**Background**
A supplier of drone kits to technical schools wants a portable foldable quadcopter to pack into its course boxes. Learners carry it between rooms, open it by hand, fly it indoors and repair it themselves. Kits come back with broken propellers and flat cells, so both must be quick to change.

**Goals**
- Folded, it fits a box compartment of 140 x 70 x 40 mm.
- Open, with rotors turning, it stays within a 300 x 240 mm landing pad.
- It weighs no more than 80 g ready to fly, and carries a further 5 g.
- Full thrust is at least 1.3 times the loaded weight, even when the cell is down to 3.5 V.
- It hovers for at least 6 minutes without payload.
- Arms open and fold without tools, with no more than 4 N at the rotor, and stay put in flight.
- Propellers and cell are changed without tools. A propeller must not fit a corner where it would push the wrong way.
- A blocked rotor or a lost radio signal stops all rotors.

**Constraints**
- 1,000 a year.
- Parts and assembly cost no more than 70 euros each, tooling aside.
- Power comes from a single lithium cell of 3.8 V nominal. The schools' chargers have XT30 leads, and the cell must charge on them.
- Use is indoors and dry, at 10 to 35 °C.
- The maker is a plastics moulder with a small machine shop. Its moulding machines take parts up to 90 mm long. Assembly is by hand, with a bench press.

# The design

## What the rotors must lift

At the mass limit the craft weighs 80 + 5 = 85 g, or 0.83 N. At 1.3 times that, the rotors must give 1.08 N together, 0.27 N each, from a cell at 3.5 V. Six minutes of hover needs large, slow propellers. The 40 mm compartment has to hold plates, cell and rotors on top of each other, so height is the tightest size.

## Options weighed

| Question | Chosen | Rejected | Why it loses |
|---|---|---|---|
| Motor position | lying along the arm, right-angle gears | upright, 20 mm can | can, propeller, cell and clearances need a 32 mm gap between the plates, so about 41 mm overall |
| Motor type | brushed, coreless | flat brushless | each needs a three-phase driver instead of one transistor, against the 70 euro aim |
| Propeller | 75 mm, geared | 55 mm, direct | ideal hover power rises by 75/55 = 1.36, so 7 minutes fall to about 5 |
| Arms | two straight, two cranked | four straight | folded, the rotor axes on each side would lie 2 mm apart |
| Frame | two flat plates on studs | one moulding | the pivots are 110 mm apart, and moulds stop at 90 mm |

## Four propellers in one layer

The pivots stand 110 x 50 mm apart and each rotor sits 56 mm along its arm. The straight arms fold through 135° and lie along the plate's edges. The other two step 8 mm sideways and fold through 146°, 6° past parallel. Their rotors then lie 8·cos 6° + 56·sin 6° = 13.8 mm inside the straight arms' rotors. With 12 mm blades, just under 2 mm is left between neighbours. The blades must be turned fore and aft, and the cranked arms must fold first.

Open, the cranked arms stand at 40° and the straight ones at 45°. This brings all four rotors close to a rectangle, 187 mm long and 129 to 134 mm wide.

## From a 7 mm motor to a 75 mm propeller

The propeller is taken to give 0.28 N for 2.1 mN m at 13,000 rpm, still to be tested. On a full cell of 4.35 V it reaches about 15,300 rpm and needs 2.1 x (15.3/13)² = 2.9 mN m.

The motor gives 0.53 mN m per ampere. At the 2.5 A limit that is (2.5 - 0.16) x 0.53 = 1.24 mN m, too little for direct drive. A bevel pair of 8 and 22 teeth turns the corner and multiplies by 2.75. At 90 % efficiency the rotor gets 3.07 mN m, only 6 % above an untested need. A motor held at its limit for 0.3 s counts as blocked and stops all four, so the propeller's torque must be measured before release.

The motor's face bears on the gearbox and sets the mesh. The shaft runs in two ball bearings, with bores of 2 mm above and 1.5 mm below. An E-clip under the lower one carries the 0.39 N lift.

Clockwise shafts have one deep flat and anticlockwise ones two shallow flats. Neither propeller goes on the other's shaft.

## A fold joint that clicks and stays stiff

Each arm turns on a 3.95 mm journal of its stud. The foot nut clamps the plate against the journal's shoulder, so folding never loosens the frame. Two disc springs press the root down with 27 N. Lift tips the root with 0.39 x 60 = 23 N mm about its rear edge; the springs resist with 27 x 4 = 108 N mm.

A curved lug under the root runs in a groove in the bottom plate, whose ends are the stops. At each stop two pips drop 0.2 mm. Leaving them takes an estimated 0.14 N m, about 2.5 N at the rotor.

The springs are fitted 0.18 mm down and flatten at 0.5 mm. With the root held to ±0.05 and the journal to ±0.02, the worst travel is 0.18 + 0.07 + 0.2 = 0.45 mm.

## Taking weight out of the plates

Both plates are 2 mm laminate, pocketed from below to floors of 0.8 mm, or 1 mm over the cell holder. The pockets remove about 11 cm³ at 1.4 g/cm³, or 15 g. Solid plates would bring the craft to 87 g and miss the limit.

## Pieces

| Piece | Material | Process | What it asks of the shape |
|---|---|---|---|
| Plates | phenolic laminate | routed | flat, pockets with 2 mm corners; no mould |
| Studs | aluminium 7075-T6 | turned from hexagon bar | the bar is the hexagon; nothing is wider |
| Arms, three kinds | PA6-GF30 | moulded | draft; slides for the gearbox's mouth and windows |
| Pinion | PA6 | moulded | parted behind the teeth |
| Bevel wheel | acetal | moulded | parted at its back |
| Rotor shafts, two kinds | stainless steel 303 | turned, knurled, ground | steps that grow toward the collar |
| Propellers, two hands | PA6 | moulded | a short tight land in the bore |
| Cell holder | ABS | moulded | leaning shut-offs, so no slides |
| Flight board | FR4 | etched, machine placed | all parts on one side |

That makes eight small moulds, all for parts under 90 mm. Motors, bearings, springs, shims, clips, nuts, cell, plugs and switch are bought.

## Cell, board and leads

The 500 mAh cell and the board hang under the top plate, centred on either side of the middle for balance. The cell slides into two hoops and a latch. Four motors at their limit draw 10 A, within the 12 A fuse and the 15 A plug.

Motor leads are tacked to the arm, rise freely beside the stud with slack for folding, and end in keyed plugs. The cell's leads run along the middle, between the folded blades.

## Assembly and service

1. The upper bearing goes into the arm, then the wheel through a window. The shaft is pressed into the wheel from above, backed through the empty lower seat, so no press force crosses a bearing. The lower bearing and clip follow.
2. The pinion is pressed on the motor, which slides under a brow until a barb holds its tail.
3. Holder and board go under the top plate. With the frame on its back, studs, springs, shims, arms and bottom plate follow.
4. Cell and propellers go on last, by hand. For an arm, the top plate comes off and one foot nut frees its stud.

## Check against the brief

| Target | Verdict |
|---|---|
| Folded 140 x 70 x 40 mm | met: about 124 x 62 x 34 mm, with the cell lead's loop and the blades |
| Open 300 x 240 mm | met: 262 x 209 mm |
| 80 g | met by estimate: 72 g |
| 5 g payload, 1.3 times weight at 3.5 V | to be tested: 1.13 N / 0.755 N = 1.5 |
| 6 minutes | to be tested: 0.5 Ah x 0.8 / 3.4 A = 7 minutes |
| Folding under 4 N, arms stay put | to be tested: about 2.5 N; the detent's 140 mN m faces a rotor reaction of 3 |
| Propeller and cell without tools, no wrong propeller | met by the flats and the latch; the propeller's push of about 30 N is to be tested |
| Rotors stop when blocked or without signal | to be tested on the board |
| XT30, one 3.8 V cell | met for the plug: the cell's own leads end in an XT30; the buyer must be asked whether the chargers have a 4.35 V setting |
| Indoors, dry, 10 to 35 °C | to be tested: the propellers' grip at 35 °C; bearings and gears are unsealed and suit nothing wetter |
| 1,000 a year, 90 mm moulds | met: the longest moulding is the 75 mm propeller, and no mould makes more than 4 x 1,000 parts a year |
| 70 euros | not costed, which must be done before release; brushed motors, routed plates and bought standard parts serve it |

These weak spots stay open:

- Pushed on against its stop, an arm takes only an estimated 7 N at the rotor before the holder's bond is at risk, and 10 N before the plates are; both are to be tested. That isn't a full hand's force, so the plates and the holder's bond must be made stronger, for a push that the buyer has yet to name.
- Blades clear the gearbox roof by about 0.9 mm and, folded, the holder by about 0.5 mm, or 0.3 mm until the pips drop in. The tolerances across both gaps are still to be added up.
- Full throttle on a fresh cell draws 2.4 A a motor, over its 2.1 A rating, so it suits short climbs only. The controller must cap the throttle to keep each motor within 2.1 A; it doesn't yet.
- A propeller is held against its lift only by 1 mm of tight bore, which must be held to ±0.035 mm. Its grip after creep and repeated changes is to be tested.

design.py (build123d, millimetres) builds the pieces and their assembly, and ends with product, the parts list, where each made piece names the folder of its shop programs. Its other words: bodies: what moves as one, the first standing still; joins: how the copies of a body hold; joints: a tree, each at 0 in the pose drawn; stops: copies that meet at the end of a range; couples: gears, screws, belts and cables; cables: drawn only; order: each copy with the way it comes from, and how far; show: about six seconds of the product at work; yearly: how many are made in a year; spec: the ratings, loads, sizes and flows of such a product; drives: what moves each axis; tools: tool points with their payload; balances: it walks, flies, swims or balances; tolerances: datums, sizes and fits that matter, by piece. Part 1 of 2:

FILE: design.py
"""Portable foldable quadcopter: two plates on four studs, four folding arms, lying motors and bevel gears."""

from math import acos, asin, atan, cos, degrees, hypot, pi, radians, sin, sqrt, tan

from build123d import *


# Frame
STUD_X, STUD_Y = 55, 25
PLATE_T, PLATE_R, PLATE_GAP = 2, 5, 25
PLATE_L, PLATE_W = 2 * (STUD_X + PLATE_R), 2 * (STUD_Y + PLATE_R)
WAIST_W, WAIST_L, WAIST_R = 30, 30, 10  # its flanks run at 45 degrees
FOOT_HOLE, CAP_HOLE = 2.6, 3.2  # in the bottom plate and in the top plate
TIE_HOLE = 3
TIE_HOLES = [(-51.5, 4), (-50.5, -1.5)]
TIE_HOLES += [(56, 4), (57, -1.5)]
POCKET_DEPTH, POCKET_R, RIB = 1.2, 2, 1.6  # lightening pockets in both undersides
BAYS, ROWS, CORNER_PAD = 6, 3, 11  # pockets along and across the bottom plate; full thickness round each stud
WING_X, WELL_X = 21, -47.5  # where the top plate's wing pockets begin, and the two wells over the board
BAY_DEPTH = 1  # the cell holder's bay is the widest pocket and has no rib, so its floor is thicker
RELIEF_L, RELIEF_W = 8, 6  # a gap in the rib between wells and bay takes the stub of the cell holder's gate

# Studs. Their shoulders set the plates' spacing; the hexagon over the arm is one piece with its stud
STUD_D, STUD_PITCH, STUD_L, STUD_CHAMFER, TOP_THREAD = 3, 0.5, 34, 0.4, 3  # M3
FOOT_D, FOOT_PITCH, FOOT_THREAD = 2.5, 0.45, 3.8  # M2.5: its 240 N put 42 MPa on the plate under the journal
JOURNAL_D, JOURNAL_BREAK = 3.95, 0.1  # the arm turns on it
COLLAR_D, COLLAR_H, COLLAR_SLOPE = 5.4, 0.6, 30  # under the top plate
NUT_AF, HEAD_H = 5.5, 1.5  # the stud's hexagon, and the thin nut ISO 4035 M3 on top
FOOT_NUT_AF, FOOT_NUT_H = 5, 2  # ISO 4032 M2.5, under the bottom plate

# Fold joints. The washer is a flat shim DIN 988 under two disc springs DIN 2093 C 8 in series
WASHER_D, SHIM_BORE, SHIM_T = 8, 4.05, 0.2
DISC_BORE, DISC_T, DISC_H = 4.2, 0.2, 0.36  # each 0.45 free: they press with 27 N, and with 39 N while the pips ride
PIVOT_HOLE, ROOT_PAD = 4.1, 0.3  # the pad lifts the rest of the arm clear of the plate
# A curved lug under the root runs in a groove in the plate, whose ends stop the arm open and stowed
LUG_R, LUG_W, LUG_H, GROOVE_W, GROOVE_DEPTH = 3.15, 1.4, 1.35, 1.7, 1.4
# At each stop two blunt pips drop in: the tail's into the groove's free end, the lug's into a hole in its floor.
DETENT_LIFT, DETENT_HOLE, DETENT_FLANK = 0.2, 1.6, 30
ROOT_TOL, JOURNAL_TOL = 0.05, 0.02  # on the root's thickness and the journal's length, which set the disc springs' travel

# Arm: x runs from the pivot to the tip, z from its underside
ARM_W, ARM_T, ARM_TAIL, ARM_TIP = 8, 2, 4, 61
CRANK, CRANK_X = 8, 6  # the step to the side, and where the centre line starts it at 45 degrees
ROTOR_X, MOTOR_Z = 56, 5.7
BOX_L, BOX_H, BOX_WALL, BOX_ROOF = 13, 13, 1, 2
BOX_X = ARM_TIP - BOX_L
WINDOW_L, WINDOW_H, WINDOW_Z, WINDOW_R = 11, 4.5, 5.5, 0.5
SILL_H, SILL_R = 3.4, 3.5  # raised floor over the lower bearing
SADDLE_X, SADDLE_L, SADDLE_H, SADDLE_BORE = 33, 10, 5, 7.1
BROW_L, BROW_W, BROW_T, BROW_GRIP = 4.5, 2.4, 1.2, 0.03  # a brow clamps the motor's nose on a pad, under the blade
HEEL_L, HEEL_W, HEEL_H, HEEL_PLAY = 2.5, 3, 0.6, 0.05  # a barb behind the motor keeps its face against the gearbox
SEAT_D, SHOULDER_D, SEAT_SINK = 5.2, 4.3, 1  # seats for both bearings
CRUSH_RIBS, CRUSH_D, CRUSH_R = 6, 4.95, 0.4  # crush ribs centre the bearing, and retaining compound fills the gaps between them
DRAFT, LEAD_IN, FOOT_R = 0.5, 0.3, 0.4

# Drive
MOTOR_D, MOTOR_L, MOTOR_CAP = 7, 20, 2  # coreless motor 720
MOTOR_X = BOX_X  # its face bears on the gearbox's walls and sill, which sets the mesh
MOTOR_BOSS_D, MOTOR_BOSS_H = 2.4, 0.4
MOTOR_SHAFT_D, MOTOR_SHAFT_L, MOTOR_FLAT, MOTOR_FLAT_Z = 1, 4.5, 0.35, 0.8
MODULE, PRESSURE_ANGLE, PINION_TEETH, WHEEL_TEETH = 0.35, 20, 8, 22
RATIO = WHEEL_TEETH / PINION_TEETH
PINION_ADDENDUM, WHEEL_ADDENDUM, TIP_CLEARANCE = 0.42, 0.18, 0.13  # at the outer pitch circles
PINION_TOOTH, BACKLASH = 0.61, 0.1  # under lift; 0.03 when the shaft has dropped by its end float
WHEEL_TOOTH = pi * MODULE - PINION_TOOTH - BACKLASH
PINION_D, PINION_TOE, PINION_HEEL = 4, 2.7, 4.2  # both gears are measured from the cones' common apex
PINION_BACK = ROTOR_X - MOTOR_X - MOTOR_FLAT_Z
PINION_BORE, PINION_BORE_TOL = 0.97, 0.03  # blind and tight all round: it seats on the tip of the motor's shaft, whose flat drives it
WHEEL_D, WHEEL_TOE_D, WHEEL_FACE, WHEEL_BACK = 7.8, 4.8, 1.6, 3
WHEEL_HUB_D, WHEEL_HUB, WHEEL_DISH = 4, 5, 1
WHEEL_BORE = 1.65  # pressed on the knurl, up to the shaft's shoulder
BEARING_D, BEARING_OUTER = 5, 4.3
UPPER_BORE, UPPER_INNER, UPPER_H = 2, 2.9, 1.5  # bearing 682
LOWER_BORE, LOWER_INNER, LOWER_H = 1.5, 2.5, 2  # bearing 691X
# The rotor shaft steps down from its collar and slides in from above. Both journals are full rounds, ground to g5
SLIP, END_FLOAT = 0.01, 0.1
KNURL_D, KNURL_Z = 1.7, MOTOR_Z + WHEEL_FACE  # knurled up to 1.85, so that it still passes the upper bearing
SHOULDER_Z = MOTOR_Z + WHEEL_HUB - LEAD_IN + (KNURL_D - WHEEL_BORE) / 2
SHAFT_COLLAR_D, SHAFT_COLLAR_H, SHAFT_COLLAR_Z = 3.4, 0.7, BOX_H + END_FLOAT  # the propeller's stop
SPIGOT_D, SPIGOT_Z, SHAFT_L = 2, SHAFT_COLLAR_Z + SHAFT_COLLAR_H, 17.2
# One deep flat drives a clockwise propeller, two shallow ones an anticlockwise one, and neither goes on the other's shaft
FLATS = {-1: [0.6], 1: [0.8, -0.8]}
CLIP_D, CLIP_T, CLIP_GROOVE_D, CLIP_GROOVE_W = 3.25, 0.3, 1.2, 0.5  # DIN 6799 1.2, well inside the outer ring; it asks 0.6 behind it
CLIP_Z = SEAT_SINK - CLIP_T
CLIP_WAY_L, CLIP_WAY_W = 5, 3.8  # a channel in the arm's underside, along which the clip is pushed on

# Propeller: z runs from the upper bearing's face
PROP_R, BLADE_Z = 37.5, 2.8
HUB_W, HUB_H, HUB_R, HUB_Z = 4, 5, 1, SPIGOT_Z - BOX_H
HUB_PLAY, HUB_GRIP, HUB_LAND = 0.04, 0.08, 1  # the bore slides, but for a short tight land: on and off with about 30 N
HUB_LAND_TOL = 0.035  # the land alone holds the propeller on against its lift, so its core pin is ground to suit
BLADE_EDGE = [(1.5, 1.6), (7, 3.5), (14, 5.5), (21, 6), (29, 5.8), (34, 4.6), (36.5, 2.7)]  # radius, half chord
ROOT_PITCH, TIP_PITCH = 19, 13  # twist and camber
BLADE_STOCK = 7  # half width of the aerofoil strip that the outline is cut from
BLADE_BACK, BLADE_FACE = (-0.2, 0.5, 0.3), (-0.9, -0.5, -0.7)  # heights at trailing side, middle, leading side

# Ratings
PROP_RPM, PROP_NEWTONS, PROP_NM, MESH_EFFICIENCY = 13000, 0.28, 0.0021, 0.9  # thrust and torque go with the square of the speed
MOTOR_KV, MOTOR_OHMS, IDLE_AMPS, RATED_AMPS = 18000, 0.5, 0.16, 2.1  # rpm a volt
LIMIT_AMPS, FUSE_AMPS = 2.5, 12  # the controller's limit for each motor; the fuse for all
CELL_VOLTS, FULL_VOLTS = 3.8, 4.35
SUPPLY_OHMS = 0.055  # cell 0.035, its protection, leads, plug, fuse and planes
BRANCH_OHMS = 0.13  # the longest motor leads 0.07, their plug, transistor and shunt

# Electrics, all under the top plate
CELL_L, CELL_W, CELL_T, CELL_R, CELL_X = 62, 18, 5, 1.5, 21.5
CELL_END_PLAY, CELL_SIDE_PLAY, CELL_HEADROOM, BAY_PLAY = 0.2, 0.25, 1.2, 0.2  # round the cell, over it, and round the holder
CELL_PAD = (20, 12, 1.8)  # squeezed by a third, it presses with 3.5 N and lets the cell swell 0.5
HOLDER_WALL, HOLDER_R, RAIL_W = 1.1, 0.4, 2
HOOP_XS, HOOP_L, HOOP_LEAD = (-14, 10), 8, 0.4  # along the cell, from its middle
SHUT_OFF = 4  # the hoops' ends and the latch's sides lean, as the mould's halves shut on each other there
FLARE_L, FLARE_W = 6, 2  # the mouth's splayed cheeks
STOP_L, STOP_H, LEAD_GAP = 3, 5.5, 12  # corner posts, between which the leads and their plug pass
TONGUE_W, BARB_H, BARB_LAND, LEAD_ANGLE, TAB_DROP = 13, 2, 0.5, 35, 1.4
BOARD_L, BOARD_W, BOARD_T, BOARD_R, BOARD_X, BOARD_BEVEL = 34, 46, 0.8, 2, -30.5, 11.5
PAD_L, PAD_W, PAD_T, PAD_X, PAD_Y = 18, 8.5, 3, -35, 18.7
MOTOR_SOCKET, MOTOR_PLUG = (4.2, 4.5, 1.55), (3, 3.6, 1.15)  # Molex Pico-EZmate, 2 ways
CELL_SOCKET, CELL_PLUG, CELL_PLUG_NOSE = (10, 9, 5.2), (10.2, 8, 5.2), (8.4, 5.6, 3.8)  # Amass XT30; the plug's size is its grip
CELL_PIN_D, CELL_PIN_Y = 1.7, 8.6
MOTOR_PLUG_PITCH, CELL_PLUG_PITCH, KEY_W, PLUG_GRIP = 1.2, 5, 0.6, 0.04
SWITCH, SWITCH_KNOB, SWITCH_TRAVEL = (9, 3.6, 3.5), (1.5, 2, 1.5), 2  # C&K JS102011SAQN
CELL_SOCKET_AT, SWITCH_AT = (-13.5, 0, -90), (-3, -21.2, 0)  # on the board: x, y, turn
MOTOR_WIRE, CELL_WIRE, WIRE_Y = 0.7, 1.8, 13.5  # leads of AWG 28 and AWG 20; where the right motors' pass the cell

# The holder: x runs from the cell's middle to its tail, z down from the bay's floor
HOLDER_IN = CELL_W / 2 + CELL_SIDE_PLAY
HOLDER_OUT = HOLDER_IN + HOLDER_WALL
HOLDER_W = 2 * (HOLDER_OUT + FLARE_W)
FLOOR_Z = CELL_HEADROOM + CELL_T
STOP_X, BARB_X = -CELL_L / 2 - CELL_END_PLAY, CELL_L / 2 + CELL_END_PLAY
MOUTH_X = HOOP_XS[1] + HOOP_L / 2
BAY_X, BAY_END, BAY_W = CELL_X + STOP_X - RAIL_W - BAY_PLAY, CELL_X + CELL_L / 2 - 2, HOLDER_W + 2 * BAY_PLAY

# Heights above the floor
Z_BOTTOM = 3
Z_ARM = Z_BOTTOM + PLATE_T + ROOT_PAD
Z_DISCS = Z_ARM + ARM_T + SHIM_T
Z_HEAD = Z_DISCS + 2 * DISC_H
Z_TOP = Z_BOTTOM + PLATE_T + PLATE_GAP
Z_POCKET, Z_BAY = Z_TOP + POCKET_DEPTH, Z_TOP + BAY_DEPTH
Z_BOARD = Z_POCKET - PAD_T

# The four corners. side: 1 far, -1 near; angle: the open arm's direction; fold: its swing from stop to stop,
# anticlockwise from above; spin: where the propeller stands; socket: x, y and turn of the motor's socket on the board;
# hand: 1 where the propeller turns anticlockwise. Four of one hand can't fly, so the clockwise pair is mirrored
LEFT_OPEN, RIGHT_OPEN, TUCK = 45, 40, 6  # the cranked arms stow a little past parallel
LEFT_SWING, RIGHT_SWING = 180 - LEFT_OPEN, 180 - RIGHT_OPEN + TUCK
CORNERS = [
    dict(name="near left", end=-1, side=-1, angle=180 + LEFT_OPEN, fold=LEFT_SWING, crank=0, hand=-1, spin=0, socket=(-13.7, 17.5, -90)),
    dict(name="far left", end=-1, side=1, angle=180 - LEFT_OPEN, fold=-LEFT_SWING, crank=0, hand=1, spin=0, socket=(-13.7, -17.5, -90)),
    dict(name="far right", end=1, side=1, angle=RIGHT_OPEN, fold=RIGHT_SWING, crank=CRANK, hand=-1, spin=0, socket=(9, -14.2, 90)),
    dict(name="near right", end=1, side=-1, angle=-RIGHT_OPEN, fold=-RIGHT_SWING, crank=-CRANK, hand=1, spin=3, socket=(9, 14.2, 90)),
]
STUDS = [(c["end"] * STUD_X, c["side"] * STUD_Y) for c in CORNERS]
ON_BASE = (Align.CENTER, Align.CENTER, Align.MIN)


# ---------------------------------------------------------------- frame

def bottom_outline():
    with BuildSketch() as outline:
        RectangleRounded(PLATE_L, PLATE_W, PLATE_R)
    return outline.sketch


def top_outline(inset=0):
    """The waisted plate, or with an inset the sharp-cornered field inside its rim."""
    mouth = WAIST_L + PLATE_W - WAIST_W
    slip = inset * tan(radians(22.5))
    with BuildSketch() as outline:
        Rectangle(PLATE_L - 2 * inset, PLATE_W - 2 * inset)
        for side in (-1, 1):
            floor, edge = side * (WAIST_W / 2 - inset), side * (PLATE_W / 2 - inset)
            notch = [(-WAIST_L / 2 - slip, floor), (WAIST_L / 2 + slip, floor), (mouth / 2 + slip, edge), (-mouth / 2 - slip, edge)]
            Polygon(*notch[::side], align=None, mode=Mode.SUBTRACT)
        if not inset:
            fillet([v for v in outline.vertices() if abs(v.X) < STUD_X], WAIST_R)
            fillet([v for v in outline.vertices() if abs(v.X) > STUD_X], PLATE_R)
    return outline.sketch


def corner_pads():
    with BuildSketch() as pads:
        with GridLocations(PLATE_L - CORNER_PAD, PLATE_W - CORNER_PAD, 2, 2):
            Rectangle(CORNER_PAD, CORNER_PAD)
    return pads.sketch


def bottom_pockets():
    pitch_x, pitch_y = (PLATE_L - RIB) / BAYS, (PLATE_W - RIB) / ROWS
    with BuildSketch() as pockets:
        with GridLocations(pitch_x, pitch_y, BAYS, ROWS):
            Rectangle(pitch_x - RIB, pitch_y - RIB)
        add(corner_pads(), mode=Mode.SUBTRACT)
        fillet(pockets.vertices(), POCKET_R)
    return pockets.sketch


def top_pockets():
    """Four wing pockets, and two wells over the board; the outer one takes the cell socket's legs."""
    wells = BAY_X - WELL_X
    with BuildSketch() as pockets:
        add(top_outline(RIB))
        Rectangle(PLATE_L, BAY_W + 2 * RIB, mode=Mode.SUBTRACT)
        Rectangle(2 * WING_X, PLATE_W, mode=Mode.SUBTRACT)
        add(corner_pads(), mode=Mode.SUBTRACT)
        with Locations((WELL_X + (wells - RIB) / 2, 0)), GridLocations(wells / 2, 0, 2, 1):
            Rectangle(wells / 2 - RIB, BAY_W)
        fillet(pockets.vertices(), POCKET_R)
    return pockets.sketch


def holder_bay():
    with BuildSketch() as bay:
        with Locations(((BAY_X + BAY_END) / 2, 0)):
            RectangleRounded(BAY_END - BAY_X, BAY_W, POCKET_R)
    return bay.sketch


def gate_relief():
    with BuildSketch() as relief:
        with Locations((BAY_X - RIB / 2, 0)):
            RectangleRounded(RELIEF_L, RELIEF_W, POCKET_R)
    return relief.sketch


def curved_slot(middle, half_angle, width):
    """A round-ended arc about the pivot; the angle reaches to the centres of its ends."""
    with BuildSketch() as slot:
        with BuildLine():
            arc = CenterArc((0, 0), LUG_R, middle - half_angle, 2 * half_angle)
        SlotArc(arc, width)
    return slot.sketch


def lug_angle(swing):
    """Half the lug's arc. It leaves the groove just long enough for the tail's pip to drop into one end at each stop."""
    return 180 - abs(swing) + degrees((DETENT_HOLE - LUG_W) / 2 / LUG_R)


def groove_arc(corner):
    """The groove's middle direction and half angle. It is wider than the lug, so its ends are drawn in until they meet it."""
    drawn_in = degrees((GROOVE_W - LUG_W) / 2 / LUG_R)
    return corner["angle"] + corner["fold"] / 2, abs(corner["fold"]) / 2 + lug_angle(corner["fold"]) - drawn_in


def by_stud(corner, angle, radius=LUG_R):
    return corner["end"] * STUD_X + radius * cos(radians(angle)), corner["side"] * STUD_Y + radius * sin(radians(angle))


DETENTS = [by_stud(c, c["angle"] + turn) for c in CORNERS for turn in (0, c["fold"])]


def make_bottom_plate():
    with BuildPart() as plate:
        extrude(bottom_outline(), PLATE_T)
        extrude(bottom_pockets(), POCKET_DEPTH, dir=(0, 0, 1), mode=Mode.SUBTRACT)
        for stud, corner in zip(STUDS, CORNERS):
            extrude(Pos(*stud, PLATE_T) * curved_slot(*groove_arc(corner), GROOVE_W), GROOVE_DEPTH, dir=(0, 0, -1), mode=Mode.SUBTRACT)
        with Locations(*STUDS):
            Hole(FOOT_HOLE / 2)
        with Locations(*DETENTS):
            Hole(DETENT_HOLE / 2)
    return plate.part


def make_top_plate():
    with BuildPart() as plate:
        extrude(top_outline(), PLATE_T, dir=(0, 0, 1))
        extrude(top_pockets(), POCKET_DEPTH, dir=(0, 0, 1), mode=Mode.SUBTRACT)
        extrude(holder_bay() + gate_relief(), BAY_DEPTH, dir=(0, 0, 1), mode=Mode.SUBTRACT)
        with Locations(*STUDS):
            Hole(CAP_HOLE / 2)
        with Locations(*TIE_HOLES):
            Hole(TIE_HOLE / 2)
    return plate.part


def turned(*steps):
    """A solid round the z axis, through (diameter, z) from the bottom up."""
    with BuildPart() as round_part:
        with BuildSketch(Plane.XZ):
            Polygon((0, steps[0][1]), *[(d / 2, z) for d, z in steps], (0, steps[-1][1]), align=None)
        revolve(axis=Axis.Z)
    return round_part.part


def hexagon_bevel(across_flats):
    """The face's diameter, a diameter just outside the corners, and the depth of the 30 degree bevel between them."""
    face, rim = across_flats - 0.1, across_flats / cos(radians(30)) + 0.1
    return face, rim, (rim - face) / 2 * tan(radians(30))


def hexagon(across_flats, height):
    face, rim, bevel = hexagon_bevel(across_flats)
    with BuildPart() as head:
        add(turned((face, 0), (rim, bevel), (rim, height - bevel), (face, height)))
        with BuildSketch():
            RegularPolygon(across_flats / 2, 6, major_radius=False)
        extrude(amount=height, mode=Mode.INTERSECT)
    return head.part


Z_JOURNAL = Z_BOTTOM + PLATE_T
Z_CONE = Z_TOP - COLLAR_H - (COLLAR_D - STUD_D) / 2 / tan(radians(COLLAR_SLOPE))


def make_stud():
    """Each plate is clamped on a shoulder, and the journal's length sets the disc springs' preload."""
    with BuildPart() as stud:
        add(turned((FOOT_D, 0), (FOOT_D, Z_JOURNAL), (JOURNAL_D - 2 * JOURNAL_BREAK, Z_JOURNAL), (JOURNAL_D, Z_JOURNAL + JOURNAL_BREAK),
                   (JOURNAL_D, Z_HEAD), (STUD_D, Z_HEAD), (STUD_D, Z_CONE), (COLLAR_D, Z_TOP - COLLAR_H), (COLLAR_D, Z_TOP),
                   (STUD_D, Z_TOP), (STUD_D, STUD_L)))
        ends = stud.edges().filter_by(GeomType.CIRCLE).sort_by(Axis.Z)
        chamfer([ends[0], ends[-1]], STUD_CHAMFER)
        with Locations((0, 0, Z_HEAD)):
            add(hexagon(NUT_AF, HEAD_H))
    return stud.part


def tube(outside, bore, length, edge=0):
    with BuildPart() as ring:
        Cylinder(outside / 2, length, align=ON_BASE)
        if edge:
            chamfer(ring.edges().filter_by(GeomType.CIRCLE), edge)
        Hole(bore / 2)
    return ring.part


def make_shim():
    return tube(WASHER_D, SHIM_BORE, SHIM_T)


def make_spring_washer():
    """A disc spring at its fitted height, rim down. It bears on a narrow land at each edge."""
    bore, rim, land = DISC_BORE / 2, WASHER_D / 2, DISC_T
    with BuildPart() as disc:
        with BuildSketch(Plane.XZ):
            Polygon((rim - land, 0), (rim, 0), (rim, DISC_T), (bore + land, DISC_H), (bore, DISC_H), (bore, DISC_H - DISC_T), align=None)
        revolve(axis=Axis.Z)
    return disc.part


def nut(across_flats, height, thread):
    with BuildPart() as body:
        add(hexagon(across_flats, height))
        Hole(thread / 2)
    return body.part


def make_nut():
    return nut(FOOT_NUT_AF, FOOT_NUT_H, FOOT_D)


def make_cap_nut():
    return nut(NUT_AF, HEAD_H, STUD_D)


# ---------------------------------------------------------------- arms

def arm_outline(crank):
    half = ARM_W / 2
    slip = half / 2 * (1 if crank > 0 else -1)
    with BuildSketch() as outline:
        if crank:
            bend_end = CRANK_X + abs(crank)
            Polygon((-ARM_TAIL, -half), (CRANK_X + slip, -half), (bend_end + slip, crank - half), (ARM_TIP, crank - half),
                    (ARM_TIP, crank + half), (bend_end - slip, crank + half), (CRANK_X - slip, half), (-ARM_TAIL, half), align=None)
        else:
            Polygon((-ARM_TAIL, -half), (ARM_TIP, -half), (ARM_TIP, half), (-ARM_TAIL, half), align=None)
    return outline.sketch


def gear_room(crank, beyond=0):
    """The hollow of the gearbox. It widens toward the tip, and its floor steps down in front of the lower bearing."""
    width = ARM_W - 2 * BOX_WALL
    top = BOX_H - BOX_ROOF
    mouth = Plane.YZ.offset(ARM_TIP)
    with BuildPart() as room:
        with BuildSketch(mouth):
            with Locations((crank, (ARM_T + top) / 2)):
                Rectangle(width, top - ARM_T)
        extrude(amount=ROTOR_X - ARM_TIP, taper=DRAFT)
        with Locations((ROTOR_X, crank)):
            Cylinder(SILL_R, BOX_H, align=ON_BASE, mode=Mode.SUBTRACT)
        with BuildSketch(mouth):
            with Locations((crank, (SILL_H + top) / 2)):
                Rectangle(width, top - SILL_H)
        extrude(amount=-BOX_L, taper=DRAFT)
        if beyond:
            extrude(room.faces().sort_by(Axis.X)[-1], beyond, dir=(1, 0, 0))
    return room.part


def window(crank):
    """The side windows' outline, in the gearbox's middle plane."""
    with BuildSketch(Plane.XZ.offset(-crank)) as outline:
        with Locations((BOX_X + BOX_L / 2, WINDOW_Z + WINDOW_H / 2)):
            RectangleRounded(WINDOW_L, WINDOW_H, WINDOW_R)
    return outline.sketch


def bearing_seats():
    """The hollow of both seats, open to the underside and to the roof, each with its ribs, a lead-in and a shoulder."""
    mouth, crest = SEAT_D / 2 + 0.05, CRUSH_D / 2 - 0.05
    with BuildSketch() as ribbed:
        Circle(SEAT_D / 2)
        with PolarLocations(CRUSH_D / 2 + CRUSH_R, CRUSH_RIBS):
            Circle(CRUSH_R, mode=Mode.SUBTRACT)
    with BuildPart() as seats:
        Cylinder(SHOULDER_D / 2, BOX_H, align=ON_BASE)
        extrude(ribbed.sketch, SEAT_SINK + LOWER_H, dir=(0, 0, 1))
        extrude(Pos(0, 0, BOX_H) * ribbed.sketch, UPPER_H, dir=(0, 0, -1))
        Cone(mouth, crest, LEAD_IN, align=ON_BASE)
        with Locations((0, 0, BOX_H - LEAD_IN)):
            Cone(crest, mouth, LEAD_IN, align=ON_BASE)
    return seats.part


def clip_way(crank):
    with BuildPart() as channel:
        with BuildSketch():
            with Locations((ROTOR_X - CLIP_WAY_L / 2, crank)):
                SlotCenterToCenter(CLIP_WAY_L, CLIP_WAY_W)
        extrude(amount=SEAT_SINK)
    return channel.part


MOTOR_BED, BROW_Z = MOTOR_Z - MOTOR_D / 2, MOTOR_Z + MOTOR_D / 2 - BROW_GRIP


def motor_catches(crank):
    """The brow over the motor's nose, with its lead-in, and the barb behind its tail."""
    tip, root, heel = BOX_X - BROW_L, BOX_X + BOX_WALL, MOTOR_X - MOTOR_L - HEEL_PLAY
    middle = Plane.XZ.offset(-crank)
    with BuildPart() as catches:
        with BuildSketch(middle):
            Polygon((tip, BROW_Z + LEAD_IN), (tip + 2 * LEAD_IN, BROW_Z), (root, BROW_Z), (root, BOX_H - BOX_ROOF / 2),
                    (BOX_X, BOX_H - BOX_ROOF / 2), (tip, BROW_Z + BROW_T), align=None)
        extrude(amount=BROW_W / 2, both=True)
        with BuildSketch(middle):
            Polygon((heel - HEEL_L, ARM_T), (heel, ARM_T), (heel, MOTOR_BED + HEEL_H), (heel - HEEL_H, MOTOR_BED + HEEL_H), align=None)
        extrude(amount=HEEL_W / 2, both=True)
    return catches.part


def detent_pip(height):
    """A blunt cone on the lug's circle, crest down. It fills the detent hole along the groove, and is trimmed to the lug's width."""
    spread = 1 / tan(radians(DETENT_FLANK))
    crest = DETENT_HOLE / 2 - DETENT_LIFT * spread
    with BuildPart() as pip:
        with Locations((LUG_R, 0)):
            Cone(crest, crest + height * spread, height, align=ON_BASE)
        extrude(curved_slot(0, 90, LUG_W), height, dir=(0, 0, 1), mode=Mode.INTERSECT)
    return pip.part


def arm(crank, swing):
    with BuildPart() as body:
        extrude(arm_outline(crank), ARM_T, dir=(0, 0, 1), taper=DRAFT)
        # gearbox, motor saddle, and the pad under the motor's nose
        for start, length, height in ((BOX_X, BOX_L, BOX_H), (SADDLE_X, SADDLE_L, SADDLE_H), (SADDLE_X, ARM_TIP - SADDLE_X, MOTOR_BED)):
            with BuildSketch():
                with Locations((start + length / 2, crank)):
                    Rectangle(length, ARM_W)
            extrude(amount=height, taper=DRAFT)
        feet = body.edges().filter_by(Axis.Y).filter_by_position(Axis.Z, ARM_T - 0.1, ARM_T + 0.1)
        fillet(feet.filter_by_position(Axis.X, SADDLE_X - 1, SADDLE_X + 1), FOOT_R)
        with Locations((SADDLE_X + (SADDLE_L - FOOT_R) / 2, crank, MOTOR_BED + SADDLE_BORE / 2 - 0.01)):
            Cylinder(SADDLE_BORE / 2, SADDLE_L + FOOT_R, rotation=(0, 90, 0), mode=Mode.SUBTRACT)
        add(gear_room(crank), mode=Mode.SUBTRACT)
        extrude(window(crank), ARM_W, both=True, mode=Mode.SUBTRACT)
        add(motor_catches(crank))
        with Locations((ROTOR_X, crank)):
            add(bearing_seats(), mode=Mode.SUBTRACT)
        add(clip_way(crank), mode=Mode.SUBTRACT)
        # root pad, stop lug, detent pips and pivot hole
        with BuildSketch():
            Rectangle(2 * ARM_TAIL, ARM_W)
        extrude(amount=-ROOT_PAD)
        extrude(Pos(0, 0, -ROOT_PAD) * curved_slot(0, lug_angle(swing), LUG_W), LUG_H, dir=(0, 0, -1))
        for turn, face, floor in ((180, 0, 0), (0, LUG_H, GROOVE_DEPTH)):
            add(Pos(0, 0, -ROOT_PAD - floor - DETENT_LIFT) * Rot(0, 0, turn) * detent_pip(DETENT_LIFT + floor - face))
        Hole(PIVOT_HOLE / 2)
        chamfer(body.edges().filter_by(GeomType.CIRCLE).filter_by(lambda e: abs(e.radius - PIVOT_HOLE / 2) < 0.01).sort_by(Axis.Z)[-1], LEAD_IN)
    return body.part


def make_straight_arm():
    return arm(0, LEFT_SWING)


def make_far_cranked_arm():
    return arm(CRANK, RIGHT_SWING)


def make_near_cranked_arm():
    with BuildPart() as body:
        mirror(make_far_cranked_arm(), Plane.XZ)
    return body.part


# ---------------------------------------------------------------- drive

def flatted(d, flats, play=0):
    """Section of a round with flats at these y, widened all round by half the play."""
    with BuildSketch() as section:
        Circle((d + play) / 2)
        with Locations(*[(0, flat + (d + play) / 2 * flat / abs(flat)) for flat in flats]):
            Rectangle(2 * d, d, mode=Mode.SUBTRACT)
    return section.sketch


def bevel_section(teeth, mate, tooth, addendum, dedendum, height, phase):
    """Spherical involute teeth, cut square to the axis at this height above the apex."""
    pitch = atan(teeth / mate)
    cone = MODULE * hypot(teeth, mate) / 2
    base = asin(sin(pitch) * cos(radians(PRESSURE_ANGLE)))
    tip, root = pitch + atan(addendum / cone), pitch - atan(dedendum / cone)

    def involute(slope):
        return acos(cos(slope) / cos(base)) / sin(base) - acos(tan(base) / tan(slope)) if slope > base else 0

    def point(slope, flank, number):
        half = tooth / (MODULE * teeth) + involute(pitch) - involute(slope)
        turn = radians(phase) + 2 * pi * number / teeth + flank * half
        return height * tan(slope) * cos(turn), height * tan(slope) * sin(turn)

    start = max(base, root)
    flank_slopes = [start, (2 * start + tip) / 3, (start + 2 * tip) / 3, tip]
    with BuildSketch(Plane.XY.offset(height)) as section:
        with BuildLine():
            for k in range(teeth):
                for flank in (-1, 1):
                    Spline([point(slope, flank, k) for slope in flank_slopes])
                    if root < base:
                        Line(point(root, flank, k), point(base, flank, k))
                Line(point(tip, -1, k), point(tip, 1, k))
                Line(point(root, 1, k), point(root, -1, k + 1))
        make_face()
    return section.sketch


def make_pinion():
    form = (PINION_TEETH, WHEEL_TEETH, PINION_TOOTH, PINION_ADDENDUM, WHEEL_ADDENDUM + TIP_CLEARANCE)
    with BuildPart() as pinion:
        loft([bevel_section(*form, height, phase=90) for height in (PINION_TOE, PINION_HEEL)], ruled=True)
        Cylinder(PINION_D / 2, PINION_BACK, align=ON_BASE, mode=Mode.INTERSECT)
        with BuildSketch(Plane.XY.offset(PINION_HEEL)):
            Circle(PINION_D / 2)
        extrude(amount=PINION_BACK - PINION_HEEL, taper=DRAFT)
        bore = flatted(MOTOR_SHAFT_D, [MOTOR_FLAT], PINION_BORE - MOTOR_SHAFT_D)
        extrude(Pos(0, 0, PINION_BACK) * bore, MOTOR_FLAT_Z - MOTOR_SHAFT_L, mode=Mode.SUBTRACT)
        chamfer(pinion.faces().sort_by(Axis.Z)[-1].inner_wires()[0].edges(), LEAD_IN)
    return pinion.part


def make_bevel_wheel():
    form = (WHEEL_TEETH, PINION_TEETH, WHEEL_TOOTH, WHEEL_ADDENDUM, PINION_ADDENDUM + TIP_CLEARANCE)
    toe, front = WHEEL_TOE_D / 2, WHEEL_FACE - WHEEL_DISH
    with BuildPart() as wheel:
        loft([bevel_section(*form, height, phase=180 / WHEEL_TEETH) for height in (front / 2, WHEEL_BACK)], ruled=True)
        # the blank: dished inside the teeth, with a hub at the back
        with BuildSketch(Plane.XZ):
            Polygon((0, WHEEL_FACE), (toe, WHEEL_FACE), (toe + WHEEL_DISH / RATIO, front), (WHEEL_D / 2, front),
                    (WHEEL_D / 2, WHEEL_BACK), (0, WHEEL_BACK), align=None)
        revolve(axis=Axis.Z, mode=Mode.INTERSECT)
        with BuildSketch(Plane.XY.offset(WHEEL_BACK)):
            Circle(WHEEL_HUB_D / 2)
        extrude(amount=WHEEL_HUB - WHEEL_BACK, taper=2)
        Hole(WHEEL_BORE / 2)
        chamfer(wheel.faces().sort_by(Axis.Z)[-1].inner_wires()[0].edges(), LEAD_IN)
    return wheel.part


def rotor_shaft(hand):
    """Its foot leads through the wheel, and the clip keeps it from lifting. Its collar carries the propeller."""
    lower, upper = LOWER_BORE - SLIP, UPPER_BORE - SLIP
    with BuildPart() as shaft:
        add(turned((lower - LEAD_IN, 0), (lower, LEAD_IN), (lower, KNURL_Z - LEAD_IN), (KNURL_D, KNURL_Z), (KNURL_D, SHOULDER_Z),
                   (upper, SHOULDER_Z + (upper - KNURL_D) / 2), (upper, SHAFT_COLLAR_Z), (SHAFT_COLLAR_D, SHAFT_COLLAR_Z),
                   (SHAFT_COLLAR_D, SPIGOT_Z), (SPIGOT_D, SPIGOT_Z), (SPIGOT_D, SHAFT_L - LEAD_IN), (SPIGOT_D - LEAD_IN, SHAFT_L)))
        with BuildSketch(Plane.XY.offset(CLIP_Z)):
            Circle(UPPER_BORE)
            Circle(CLIP_GROOVE_D / 2, mode=Mode.SUBTRACT)
        extrude(amount=CLIP_GROOVE_W, mode=Mode.SUBTRACT)
        with BuildSketch(Plane.XY.offset(SPIGOT_Z)):
            Circle(SHAFT_COLLAR_D)
            add(flatted(SHAFT_COLLAR_D, FLATS[hand]), mode=Mode.SUBTRACT)
        extrude(amount=SHAFT_L - SPIGOT_Z, mode=Mode.SUBTRACT)
    return shaft.part


def make_rotor_shaft():
    return rotor_shaft(-1)


def make_twin_flat_rotor_shaft():
    return rotor_shaft(1)


def make_clip():
    """It carries the lift into the lower bearing."""
    with BuildPart() as clip:
        with BuildSketch():
            Circle(CLIP_D / 2)
            Circle(CLIP_GROOVE_D / 2, mode=Mode.SUBTRACT)
            with Locations((CLIP_D / 2, 0)):
                Rectangle(CLIP_D, 0.85 * CLIP_GROOVE_D, mode=Mode.SUBTRACT)
        extrude(amount=CLIP_T)
    return clip.part


def outer_ring(inner, height):
    with BuildPart() as ring:
        add(tube(BEARING_D, BEARING_OUTER, height, 0.1))
        with Locations((0, 0, 0.15)):
            add(tube(BEARING_OUTER, inner + 0.05, height - 0.3))
    return ring.part


def make_upper_inner_ring():
    return tube(UPPER_INNER, UPPER_BORE, UPPER_H)


def make_upper_outer_ring():
    return outer_ring(UPPER_INNER, UPPER_H)


def make_lower_inner_ring():
    return tube(LOWER_INNER, LOWER_BORE, LOWER_H)


def make_lower_outer_ring():
    return outer_ring(LOWER_INNER, LOWER_H)


def make_motor_can():
    """The front face lies on z = 0 and the shaft points to +z."""
    with BuildPart() as can:
        with BuildSketch():
            Circle(MOTOR_D / 2)
        extrude(amount=-MOTOR_L)
        fillet(can.edges().filter_by(GeomType.CIRCLE), 0.2)
        Cylinder(MOTOR_BOSS_D / 2, MOTOR_BOSS_H, align=ON_BASE)
        with Locations((0, 0, MOTOR_BOSS_H)):
            Hole(MOTOR_SHAFT_D / 2 + 0.02, MOTOR_L - MOTOR_CAP + MOTOR_BOSS_H)
    return can.part


def make_motor_shaft():
    with BuildPart() as shaft:
        with BuildSketch(Plane.XY.offset(MOTOR_CAP - MOTOR_L)):
            Circle(MOTOR_SHAFT_D / 2)
        extrude(amount=MOTOR_L - MOTOR_CAP + MOTOR_FLAT_Z)
        extrude(Pos(0, 0, MOTOR_FLAT_Z) * flatted(MOTOR_SHAFT_D, [MOTOR_FLAT]), MOTOR_SHAFT_L - MOTOR_FLAT_Z)
    return shaft.part


def blade_slope(radius):
    root, tip = tan(radians(ROOT_PITCH)), tan(radians(TIP_PITCH))
    return root + (tip - root) * radius / PROP_R


def blade():
    """One blade along +x, its leading edge high on the +y side: a twisted, cambered strip cut to the outline."""
    across = (-BLADE_STOCK, 0, BLADE_STOCK)
    with BuildPart() as strip:
        for radius in (0, PROP_R + 1):
            back, face = ([(y, BLADE_Z + z + y * blade_slope(radius)) for y, z in zip(across, side)] for side in (BLADE_BACK, BLADE_FACE))
            with BuildSketch(Plane.YZ.offset(radius)):
                with BuildLine():
                    ThreePointArc(*back)
                    Line(back[-1], face[-1])
                    ThreePointArc(*face[::-1])
                    Line(face[0], back[0])
                make_face()
        loft(ruled=True)
        with BuildSketch():
            with BuildLine():
                edge = Spline(*[(r, -c) for r, c in BLADE_EDGE], (PROP_R, 0), *BLADE_EDGE[::-1])
                Line(edge @ 1, edge @ 0)
            make_face()
        extrude(amount=2 * HUB_H, both=True, mode=Mode.INTERSECT)
    return strip.part


def propeller(hand):
    """Blades that turn anticlockwise, on a hub that is keyed for this hand's shaft."""
    tip = SHAFT_L - BOX_H
    with BuildPart() as body:
        with BuildSketch(Plane.XY.offset(HUB_Z)):
            RectangleRounded(HUB_W, HUB_W, HUB_R)
        extrude(amount=HUB_H - HUB_Z)
        with PolarLocations(0, 2):
            add(blade())
        extrude(flatted(SPIGOT_D, FLATS[hand], -HUB_GRIP), tip, mode=Mode.SUBTRACT)
        extrude(flatted(SPIGOT_D, FLATS[hand], HUB_PLAY), tip - LEAD_IN - HUB_LAND, mode=Mode.SUBTRACT)
        with Locations((0, 0, HUB_H)):
            Hole(SPIGOT_D / 2, HUB_H - tip)
        chamfer(body.faces().filter_by(Plane.XY).sort_by(Axis.Z)[0].inner_wires()[0].edges(), LEAD_IN)
    return body.part


def make_ccw_propeller():
    return propeller(1)


def make_cw_propeller():
    with BuildPart() as body:
        mirror(propeller(-1), Plane.YZ)
    return body.part


# ---------------------------------------------------------------- electrics

def across_holder(half_width, height, radius):
    """The section of a hoop, or of the room inside it: drafted sides, rounded where they meet the floor."""
    top = half_width - height * tan(radians(DRAFT))
    with BuildSketch(Plane.YZ) as section:
        Polygon((-half_width, 0), (half_width, 0), (top, height), (-top, height), align=None)
        fillet(section.vertices().group_by(Axis.Y)[-1], radius)
    return section.sketch


def drafted(x0, x1, width):
    """A block over the holder's whole height, between x0 and x1 at its foot, with the lean of a shut-off all round."""
    with BuildPart() as block:
        with BuildSketch():
            with Locations(((x0 + x1) / 2, 0)):
                Rectangle(x1 - x0, width)
        extrude(amount=2 * FLOOR_Z, taper=SHUT_OFF)
    return block.part


def tongue_face():
    """The latch's inner face as x and z: along the cell, up the square barb, and down the lead-in to the release tab."""
    crest = FLOOR_Z - BARB_H
    tip = BARB_X + BARB_LAND + (BARB_H + TAB_DROP) / tan(radians(LEAD_ANGLE))
    return [(MOUTH_X - HOLDER_WALL, FLOOR_Z), (BARB_X, FLOOR_Z), (BARB_X, crest), (BARB_X + BARB_LAND, crest), (tip, FLOOR_Z + TAB_DROP)]


def tongue_wide(*profile):
    with BuildPart() as strip:
        with BuildSketch(Plane.XZ):
            Polygon(*profile, align=None)
        extrude(amount=TONGUE_W, both=True)
        add(drafted(0, CELL_L, TONGUE_W), mode=Mode.INTERSECT)
    return strip.part


def tongue():
    """The latch. Its square barb can't cam out; a finger presses the tab until it is clear with 2.5 N, at 1 % strain."""
    face, back = tongue_face(), FLOOR_Z + HOLDER_WALL
    (root, _), (tip, drop) = face[0], face[-1]
    knee = tip - TAB_DROP / tan(radians(LEAD_ANGLE))
    return tongue_wide((root, back), *face, (tip, drop + HOLDER_WALL), (knee, back))


def hoop_room(x):
    """The tunnel through a hoop; the inner one has a lead-in, and the outer one the tongue."""
    start, end = x - HOOP_L / 2, x + HOOP_L / 2
    with BuildPart() as room:
        extrude(Pos(start) * across_holder(HOLDER_IN, FLOOR_Z, HOLDER_R), HOOP_L, dir=(1, 0, 0))
        if end < MOUTH_X:
            loft([Pos(end - 3 * HOOP_LEAD) * across_holder(HOLDER_IN, FLOOR_Z, HOLDER_R),
                  Pos(end) * Rot(0, -SHUT_OFF, 0) * across_holder(HOLDER_IN + HOOP_LEAD, FLOOR_Z + HOOP_LEAD, HOLDER_R)])
    return room.part


def make_cell_holder():
    """Built with its bonded face on z = 0; it hangs the other way up. The cell slides in lengthwise through two closed hoops."""
    bar = STOP_X - RAIL_W
    with BuildPart() as holder:
        # end bar and rails
        with BuildSketch():
            with Locations((bar + RAIL_W / 2 + POCKET_R, 0)):
                RectangleRounded(RAIL_W + 2 * POCKET_R, HOLDER_W, POCKET_R)
            with Locations(((STOP_X + MOUTH_X) / 2, 0)):
                Rectangle(MOUTH_X - STOP_X, 2 * (HOLDER_IN + RAIL_W))
            with Locations((STOP_X + CELL_L / 2, 0)):
                Rectangle(CELL_L, 2 * HOLDER_IN, mode=Mode.SUBTRACT)
        extrude(amount=HOLDER_WALL)
        # corner posts
        with BuildSketch():
            with Locations((STOP_X + (STOP_L - HOLDER_WALL) / 2, 0)):
                Rectangle(STOP_L + HOLDER_WALL, 2 * HOLDER_OUT)
            with Locations((STOP_X + STOP_L / 2, 0)):
                Rectangle(STOP_L, 2 * HOLDER_IN, mode=Mode.SUBTRACT)
            Rectangle(2 * CELL_L, LEAD_GAP, mode=Mode.SUBTRACT)
        extrude(amount=STOP_H, taper=DRAFT)
        # splayed cheeks
        with BuildSketch():
            Polygon((MOUTH_X - HOLDER_WALL, HOLDER_IN), (MOUTH_X, HOLDER_IN), (MOUTH_X + FLARE_L, HOLDER_IN + FLARE_W),
                    (MOUTH_X + FLARE_L, HOLDER_OUT + FLARE_W), (MOUTH_X - HOLDER_WALL, HOLDER_OUT), align=None)
            mirror(about=Plane.XZ)
        extrude(amount=FLOOR_Z - HOLDER_R, taper=DRAFT)
        # hoops and latch
        for x in HOOP_XS:
            hoop = extrude(Pos(x) * across_holder(HOLDER_OUT, FLOOR_Z + HOLDER_WALL, HOLDER_R + HOLDER_WALL), HOOP_L, both=True, mode=Mode.PRIVATE)
            add(hoop & drafted(x - HOOP_L / 2, x + HOOP_L / 2, HOLDER_W))
            add(hoop_room(x), mode=Mode.SUBTRACT)
        add(tongue())
    return holder.part


def make_cell():
    with BuildPart() as cell:
        Box(CELL_L, CELL_W, CELL_T, align=ON_BASE)
        fillet(cell.edges().filter_by(Axis.Z), CELL_R)
        fillet(cell.edges().filter_by(Plane.XY), 0.3)
    return cell.part


def make_cell_pad():
    with BuildPart() as pad:
        with BuildSketch():
            RectangleRounded(*CELL_PAD[:2], POCKET_R)
        extrude(amount=CELL_PAD[2])
    return pad.part


def board_outline():
    """Two corners are cut back to follow the top plate's waist."""
    with BuildSketch() as outline:
        Rectangle(BOARD_L, BOARD_W)
        chamfer(outline.vertices().group_by(Axis.X)[-1], BOARD_BEVEL)
        fillet(outline.vertices(), BOARD_R)
    return outline.sketch


def make_flight_board():
    with BuildPart() as board:
        extrude(board_outline(), BOARD_T, dir=(0, 0, 1))
    return board.part


def make_foam_pad():
    with BuildPart() as pad:
        with BuildSketch():
            RectangleRounded(PAD_L, PAD_W, POCKET_R)
        extrude(amount=PAD_T)
    return pad.part


def make_motor_plug(less=0):
    """Drawn in its socket's frame: it is pressed in from above, its wires leave toward -y, and one ear keys it."""
    (width, length, high), socket = MOTOR_PLUG, MOTOR_SOCKET
    with BuildPart() as plug:
        with BuildSketch(Plane.XY.offset(socket[2] - high)):
            with Locations((0, (length - socket[1]) / 2)):
                Rectangle(width - less, length)
            with Locations((width / 2, 0)):
                Rectangle(KEY_W, 2 * KEY_W)
        extrude(amount=high)
    return plug.part


def make_motor_socket():
    with BuildPart() as socket:
        Box(*MOTOR_SOCKET, align=ON_BASE)
        add(make_motor_plug(PLUG_GRIP), mode=Mode.SUBTRACT)
    return socket.part


def cell_plug_nose(less=0):
    """Drawn in its socket's frame: it slides in from -y, and two bevelled corners key it."""
    width, length, high = CELL_PLUG_NOSE
    with BuildPart() as nose:
        with BuildSketch(Plane.XZ.offset(CELL_SOCKET[1] / 2)) as section:
            with Locations((0, CELL_SOCKET[2] / 2)):
                Rectangle(width - less, high - less)
            chamfer(section.vertices().group_by(Axis.X)[0], 2 * KEY_W)
        extrude(amount=-length)
    return nose.part


def make_cell_plug():
    with BuildPart() as plug:
        with Locations((0, -(CELL_SOCKET[1] + CELL_PLUG[1]) / 2)):
            Box(*CELL_PLUG, align=ON_BASE)
        chamfer(plug.edges().filter_by(Axis.Y), KEY_W)
        add(cell_plug_nose())
    return plug.part


def make_cell_socket():
    back, middle = CELL_SOCKET[1] / 2, CELL_SOCKET[2] / 2
    with BuildPart() as socket:
        with BuildLine(Plane.YZ) as pin:
            FilletPolyline((back, middle), (CELL_PIN_Y, middle), (CELL_PIN_Y, 0), radius=CELL_PIN_D)
        with BuildSketch(Plane.XZ.offset(-back)):
            with Locations((0, middle)), GridLocations(CELL_PLUG_PITCH, 0, 2, 1):
                Circle(CELL_PIN_D / 2)
        sweep(path=pin.line)
        Box(*CELL_SOCKET, align=ON_BASE)
        add(cell_plug_nose(PLUG_GRIP), mode=Mode.SUBTRACT)
    return socket.part


def switch_slider(stroke=0, play=0):
    """Drawn in its case's frame, switched off: the knob points to -y. With a stroke, it is the room that it moves in."""
    width, length, high = SWITCH_KNOB
    with BuildPart() as slider:
        with BuildSketch(Plane.XY.offset((SWITCH[2] - high - play) / 2)):
            with Locations(((stroke - SWITCH_TRAVEL) / 2, 0)):
                Rectangle(2 * width + stroke, length + play)
                Rectangle(width + stroke + play, SWITCH[1] / 2 + length, align=(Align.CENTER, Align.MAX))
        extrude(amount=high + play)
    return slider.part


def make_switch_slider():
    return switch_slider()


def make_switch_case():
    with BuildPart() as case:
        Box(*SWITCH, align=ON_BASE)
        add(switch_slider(SWITCH_TRAVEL, 0.1), mode=Mode.SUBTRACT)
    return case.part


# ---------------------------------------------------------------- places

def at_stud(corner, z):
    return Pos(corner["end"] * STUD_X, corner["side"] * STUD_Y, z)


def at_arm(corner):
    return at_stud(corner, Z_ARM) * Rot(0, 0, corner["angle"])


def at_rotor(corner, z):
    return at_arm(corner) * Pos(ROTOR_X, corner["crank"], z) * Rot(0, 0, corner["spin"])


def at_motor(corner):
    """On the motor's front face: z along the arm, y upward."""
    return at_arm(corner) * Plane((MOTOR_X, corner["crank"], MOTOR_Z), x_dir=(0, 1, 0), z_dir=(1, 0, 0)).location


def at_motor_shaft(corner):
    return at_motor(corner) * Rot(0, 0, RATIO * corner["spin"])


def hanging(x, z, y=0):
    return Pos(x, y, z) * Rot(180, 0, 0)


def on_board(x, y, turn):
    return hanging(BOARD_X, Z_BOARD) * Pos(x, y, BOARD_T) * Rot(0, 0, turn)

if __name__ == "__main__":
    stud, foot_nut, cap_nut, disc, shim = make_stud(), make_nut(), make_cap_nut(), make_spring_washer(), make_shim()
    straight_arm, can, motor_shaft, pinion = make_straight_arm(), make_motor_can(), make_motor_shaft(), make_pinion()
    wheel, shaft, twin_shaft, clip = make_bevel_wheel(), make_rotor_shaft(), make_twin_flat_rotor_shaft(), make_clip()
    upper_inner, upper_outer, lower_inner, lower_outer = make_upper_inner_ring(), make_upper_outer_ring(), make_lower_inner_ring(), make_lower_outer_ring()
    ccw, cw, socket, plug, foam_pad = make_ccw_propeller(), make_cw_propeller(), make_motor_socket(), make_motor_plug(), make_foam_pad()
    assembly = Compound(children=[
        Pos(0, 0, Z_BOTTOM) * make_bottom_plate(),  # Bottom plate-1
        Pos(0, 0, Z_TOP) * make_top_plate(),  # Top plate-1
        *[at_stud(c, 0) * Rot(0, 0, 30) * stud for c in CORNERS],  # Stud
        *[at_stud(c, Z_BOTTOM - FOOT_NUT_H) * foot_nut for c in CORNERS],  # Nut
        *[at_stud(c, Z_TOP + PLATE_T) * Rot(0, 0, 30) * cap_nut for c in CORNERS],  # Cap nut
        *[at_stud(c, Z_DISCS + DISC_H) * Rot(flip, 0, 0) * disc for flip in (0, 180) for c in CORNERS],  # Spring washer
        *[at_stud(c, Z_ARM + ARM_T) * shim for c in CORNERS],  # Shim
        *[at_arm(c) * straight_arm for c in CORNERS[:2]],  # Straight arm
        at_arm(CORNERS[2]) * make_far_cranked_arm(),  # Far cranked arm-1
        at_arm(CORNERS[3]) * make_near_cranked_arm(),  # Near cranked arm-1
        *[at_motor(c) * can for c in CORNERS],  # Motor can
        *[at_motor_shaft(c) * motor_shaft for c in CORNERS],  # Motor shaft
        *[at_motor_shaft(c) * Pos(0, 0, ROTOR_X - MOTOR_X) * Rot(0, 180, 0) * pinion for c in CORNERS],  # Pinion
        *[at_rotor(c, MOTOR_Z) * wheel for c in CORNERS],  # Bevel wheel
        *[at_rotor(c, 0) * shaft for c in CORNERS if c["hand"] < 0],  # Rotor shaft
        *[at_rotor(c, 0) * twin_shaft for c in CORNERS if c["hand"] > 0],  # Twin-flat rotor shaft
        *[at_rotor(c, CLIP_Z) * clip for c in CORNERS],  # E-clip
        *[at_rotor(c, BOX_H - UPPER_H) * upper_inner for c in CORNERS],  # Bearing inner ring
        *[at_rotor(c, BOX_H - UPPER_H) * upper_outer for c in CORNERS],  # Bearing outer ring
        *[at_rotor(c, SEAT_SINK) * lower_inner for c in CORNERS],  # Lower bearing inner ring
        *[at_rotor(c, SEAT_SINK) * lower_outer for c in CORNERS],  # Lower bearing outer ring
        *[at_rotor(c, BOX_H) * ccw for c in CORNERS if c["hand"] > 0],  # CCW propeller
        *[at_rotor(c, BOX_H) * cw for c in CORNERS if c["hand"] < 0],  # CW propeller
        hanging(CELL_X, Z_BAY) * make_cell_holder(),  # Cell holder-1
        hanging(CELL_X, Z_BAY) * make_cell_pad(),  # Cell pad-1
        hanging(CELL_X, Z_BAY - CELL_HEADROOM) * make_cell(),  # Cell-1
        *[hanging(PAD_X, Z_POCKET, side * PAD_Y) * foam_pad for side in (-1, 1)],  # Foam pad
        hanging(BOARD_X, Z_BOARD) * make_flight_board(),  # Flight board-1
        *[on_board(*c["socket"]) * socket for c in CORNERS],  # Motor socket
        *[on_board(*c["socket"]) * plug for c in CORNERS],  # Motor plug
        on_board(*CELL_SOCKET_AT) * make_cell_socket(),  # Cell socket-1
        on_board(*CELL_SOCKET_AT) * make_cell_plug(),  # Cell plug-1
        on_board(*SWITCH_AT) * make_switch_case(),  # Switch case-1
        on_board(*SWITCH_AT) * make_switch_slider(),  # Switch slider-1
    ])


# ---------------------------------------------------------------- product

def spot(place, x=0, y=0, z=0):
    return [round(v, 3) for v in (place * Pos(x, y, z)).position]


def way(place, x=0, y=0, z=0):
    return [round(v, 4) for v in (place * Pos(x, y, z)).position - place.position]


def rotor_nm(amps):
    return (amps - IDLE_AMPS) * 30 / (pi * MOTOR_KV) * RATIO * MESH_EFFICIENCY


def full_throttle(volts):
    """Each rotor's rpm and newtons, and its motor's amps, with all four running from a cell of this open voltage."""
    ohms, load_amps, emf = MOTOR_OHMS + BRANCH_OHMS + 4 * SUPPLY_OHMS, PROP_NM / rotor_nm(IDLE_AMPS + 1), PROP_RPM * RATIO / MOTOR_KV
    speed = (sqrt(emf ** 2 + 4 * ohms * load_amps * (volts - ohms * IDLE_AMPS)) - emf) / (2 * ohms * load_amps)
    return speed * PROP_RPM, speed ** 2 * PROP_NEWTONS, IDLE_AMPS + speed ** 2 * load_amps


# With every loss, the four rotors lift 2.1 times the weight on a full cell (1.55 N, 2.4 A each), 1.7 times at 3.8 V
# (1.27 N, 2.0 A) and 1.5 times at 3.5 V, when the red lamp calls for a landing. It hovers at 1.2 A a motor for 7 minutes.
ROTOR_RPM, ROTOR_THRUST = full_throttle(CELL_VOLTS)[0], full_throttle(FULL_VOLTS)[1]

ARMS = ["Straight arm-1", "Straight arm-2", "Far cranked arm-1", "Near cranked arm-1"]
SHAFTS = ["Rotor shaft-1", "Twin-flat rotor shaft-1", "Rotor shaft-2", "Twin-flat rotor shaft-2"]
PROPELLERS = ["CW propeller-1", "CCW propeller-1", "CW propeller-2", "CCW propeller-2"]
UP, DOWN = [0, 0, 1], [0, 0, -1]
WHEEL_DROP = MOTOR_Z + WHEEL_HUB - (WINDOW_Z + WINDOW_H - 0.1)  # from its place to where it passes the window
bodies, joins, joints, stops, couples, drives, arm_groups = {"frame": ["Bottom plate-1"]}, [], [], [], [], [], []

for n, (c, arm_copy, shaft_copy, propeller_copy) in enumerate(zip(CORNERS, ARMS, SHAFTS, PROPELLERS), 1):
    name, place, swing = c["name"], at_arm(c), abs(c["fold"])
    low_inner, high_inner = f"Lower bearing inner ring-{n}", f"Bearing inner ring-{n}"
    low_outer, high_outer = f"Lower bearing outer ring-{n}", f"Bearing outer ring-{n}"
    wheel_copy, pinion_copy = f"Bevel wheel-{n}", f"Pinion-{n}"
    motor = [f"Motor can-{n}", f"Motor shaft-{n}"]
    bodies[f"{name} arm"] = [arm_copy, motor[0], low_outer, high_outer]
    bodies[f"{name} rotor"] = [shaft_copy, wheel_copy, propeller_copy, f"E-clip-{n}", low_inner, high_inner]
    bodies[f"{name} armature"] = [motor[1], pinion_copy]
    joins += [[motor[0], arm_copy, "glue"], [motor[0], arm_copy, "snap"],  # a dab of silicone in the saddle damps it, and peels off
              *[[ring, arm_copy, how] for ring in (low_outer, high_outer) for how in ("press", "glue")],
              [pinion_copy, motor[1], "press"], [wheel_copy, shaft_copy, "press"], [propeller_copy, shaft_copy, "press"],
              [f"E-clip-{n}", shaft_copy, "snap"], [f"Motor socket-{n}", "Flight board-1", "solder"],
              [f"Motor plug-{n}", f"Motor socket-{n}", "press"]]  # the plug clicks under its socket's friction lock
    # Medium threadlocker on the foot nut, tightened to 0.12 N m, and on the cap nut, to 0.2 N m
    joins += [[nut_copy, f"Stud-{n}", "glue"] for nut_copy in (f"Nut-{n}", f"Cap nut-{n}")]
    joints += [
        {"name": f"{name} fold", "type": "hinge", "on": "frame", "moves": f"{name} arm", "at": spot(place),
         "axis": UP if c["fold"] > 0 else DOWN, "range": [0, swing], "holds_by": [arm_copy, "Bottom plate-1"]},
        {"name": f"{name} rotor", "type": "hinge", "on": f"{name} arm", "moves": f"{name} rotor",
         "at": spot(at_rotor(c, MOTOR_Z)), "axis": [0, 0, c["hand"]]},
        {"name": f"{name} motor", "type": "hinge", "on": f"{name} arm", "moves": f"{name} armature",
         "at": spot(at_motor(c)), "axis": way(place, x=c["hand"])},
    ]
    stops += [{"joint": f"{name} fold", "at": end, "between": [arm_copy, "Bottom plate-1"]} for end in (0, swing)]
    couples += [{"follows": f"{name} motor", "drive": f"{name} rotor", "ratio": RATIO, "between": [pinion_copy, wheel_copy]}]
    drives += [{"joint": f"{name} rotor", "by": motor, "speed": round(ROTOR_RPM * 6),
                "rated": round(rotor_nm(RATED_AMPS), 5), "peak": round(rotor_nm(LIMIT_AMPS), 5)}]
    # The arm lies on its back, so that the wheel drops with its hub into the roof's bore, which centres it for the shaft.
    # A hollow anvil reaches through the empty lower seat and backs the wheel: no press force crosses a bearing.
    arm_groups += [
        {"group": f"{name} motor", "steps": [{"put": motor}, {"put": [pinion_copy], "from": way(place, x=1), "travel": 8}]},
        {"group": f"{name} arm", "steps": [
            {"put": [arm_copy]},
            {"put": [high_inner, high_outer], "from": UP, "travel": 5},
            {"put": [wheel_copy], "path": [[0, 0, -WHEEL_DROP], way(place, y=20)]},
            {"put": [shaft_copy], "from": UP, "travel": 22},
            {"put": [low_inner, low_outer], "from": DOWN, "travel": 6},
            {"put": [f"E-clip-{n}"], "path": [way(at_rotor(c, 0), x=-3), [0, 0, -4]]},
            {"put": [f"@{name} motor"], "path": [way(place, x=-12), [0, 0, 20]]}]},
    ]

bodies["switch"] = ["Switch slider-1"]
joints += [{"name": "switch", "type": "slide", "on": "frame", "moves": "switch", "at": spot(on_board(*SWITCH_AT), z=SWITCH[2] / 2),
            "axis": way(on_board(*SWITCH_AT), x=1), "range": [0, SWITCH_TRAVEL], "holds_by": ["Switch slider-1", "Switch case-1"]}]
stops += [{"joint": "switch", "at": end, "between": ["Switch slider-1", "Switch case-1"]} for end in (0, SWITCH_TRAVEL)]
joins += [["Cell holder-1", "Top plate-1", "glue"], ["Cell pad-1", "Top plate-1", "glue"], ["Cell-1", "Cell holder-1", "snap"],
          *[[f"Foam pad-{n}", other, "glue"] for n in (1, 2) for other in ("Top plate-1", "Flight board-1")],
          ["Cell socket-1", "Flight board-1", "solder"], ["Switch case-1", "Flight board-1", "solder"],
          ["Cell plug-1", "Cell socket-1", "press"]]  # its split pins grip with about 10 N


def copies(piece, first=1):
    return [f"{piece}-{n}" for n in range(first, first + 4)]


# The frame is built on its back. Cell, propellers and motors are changed by hand in the open frame; with the top plate
# lifted off, one foot nut frees one stud and its arm. Each propeller is pinched on, against its shaft's foot.
order = arm_groups + [
    {"group": "board", "steps": [{"put": ["Flight board-1"]}, {"put": copies("Motor socket") + ["Cell socket-1"], "from": DOWN, "travel": 5},
                                 {"put": ["Switch case-1", "Switch slider-1"], "from": DOWN, "travel": 5}]},
    {"put": ["Top plate-1"]},
    {"put": ["Cell pad-1", "Foam pad-1", "Foam pad-2"], "from": DOWN, "travel": 10},
    {"put": ["Cell holder-1"], "from": DOWN, "travel": 10},
    {"put": ["@board"], "from": DOWN, "travel": 15},
    {"put": copies("Stud"), "from": DOWN, "travel": 10},
    {"put": copies("Cap nut"), "from": UP, "travel": 6},
    *[{"put": washers, "from": DOWN, "travel": 12} for washers in (copies("Spring washer"), copies("Spring washer", 5), copies("Shim"))],
    *[{"put": [f"@{c['name']} arm"], "from": DOWN, "travel": 25} for c in CORNERS],
    *[{"put": [f"Motor plug-{n}"], "path": [[0, 0, -6], [0, 30 * c["side"], 0]]} for n, c in enumerate(CORNERS, 1)],
    {"put": ["Bottom plate-1"], "from": DOWN, "travel": 10},
    {"put": copies("Nut"), "from": DOWN, "travel": 5},
    {"put": ["Cell-1"], "from": [1, 0, 0], "travel": 75},
    {"put": ["Cell plug-1"], "from": [-1, 0, 0], "travel": 20},
    {"put": PROPELLERS, "from": UP, "travel": 20},
]
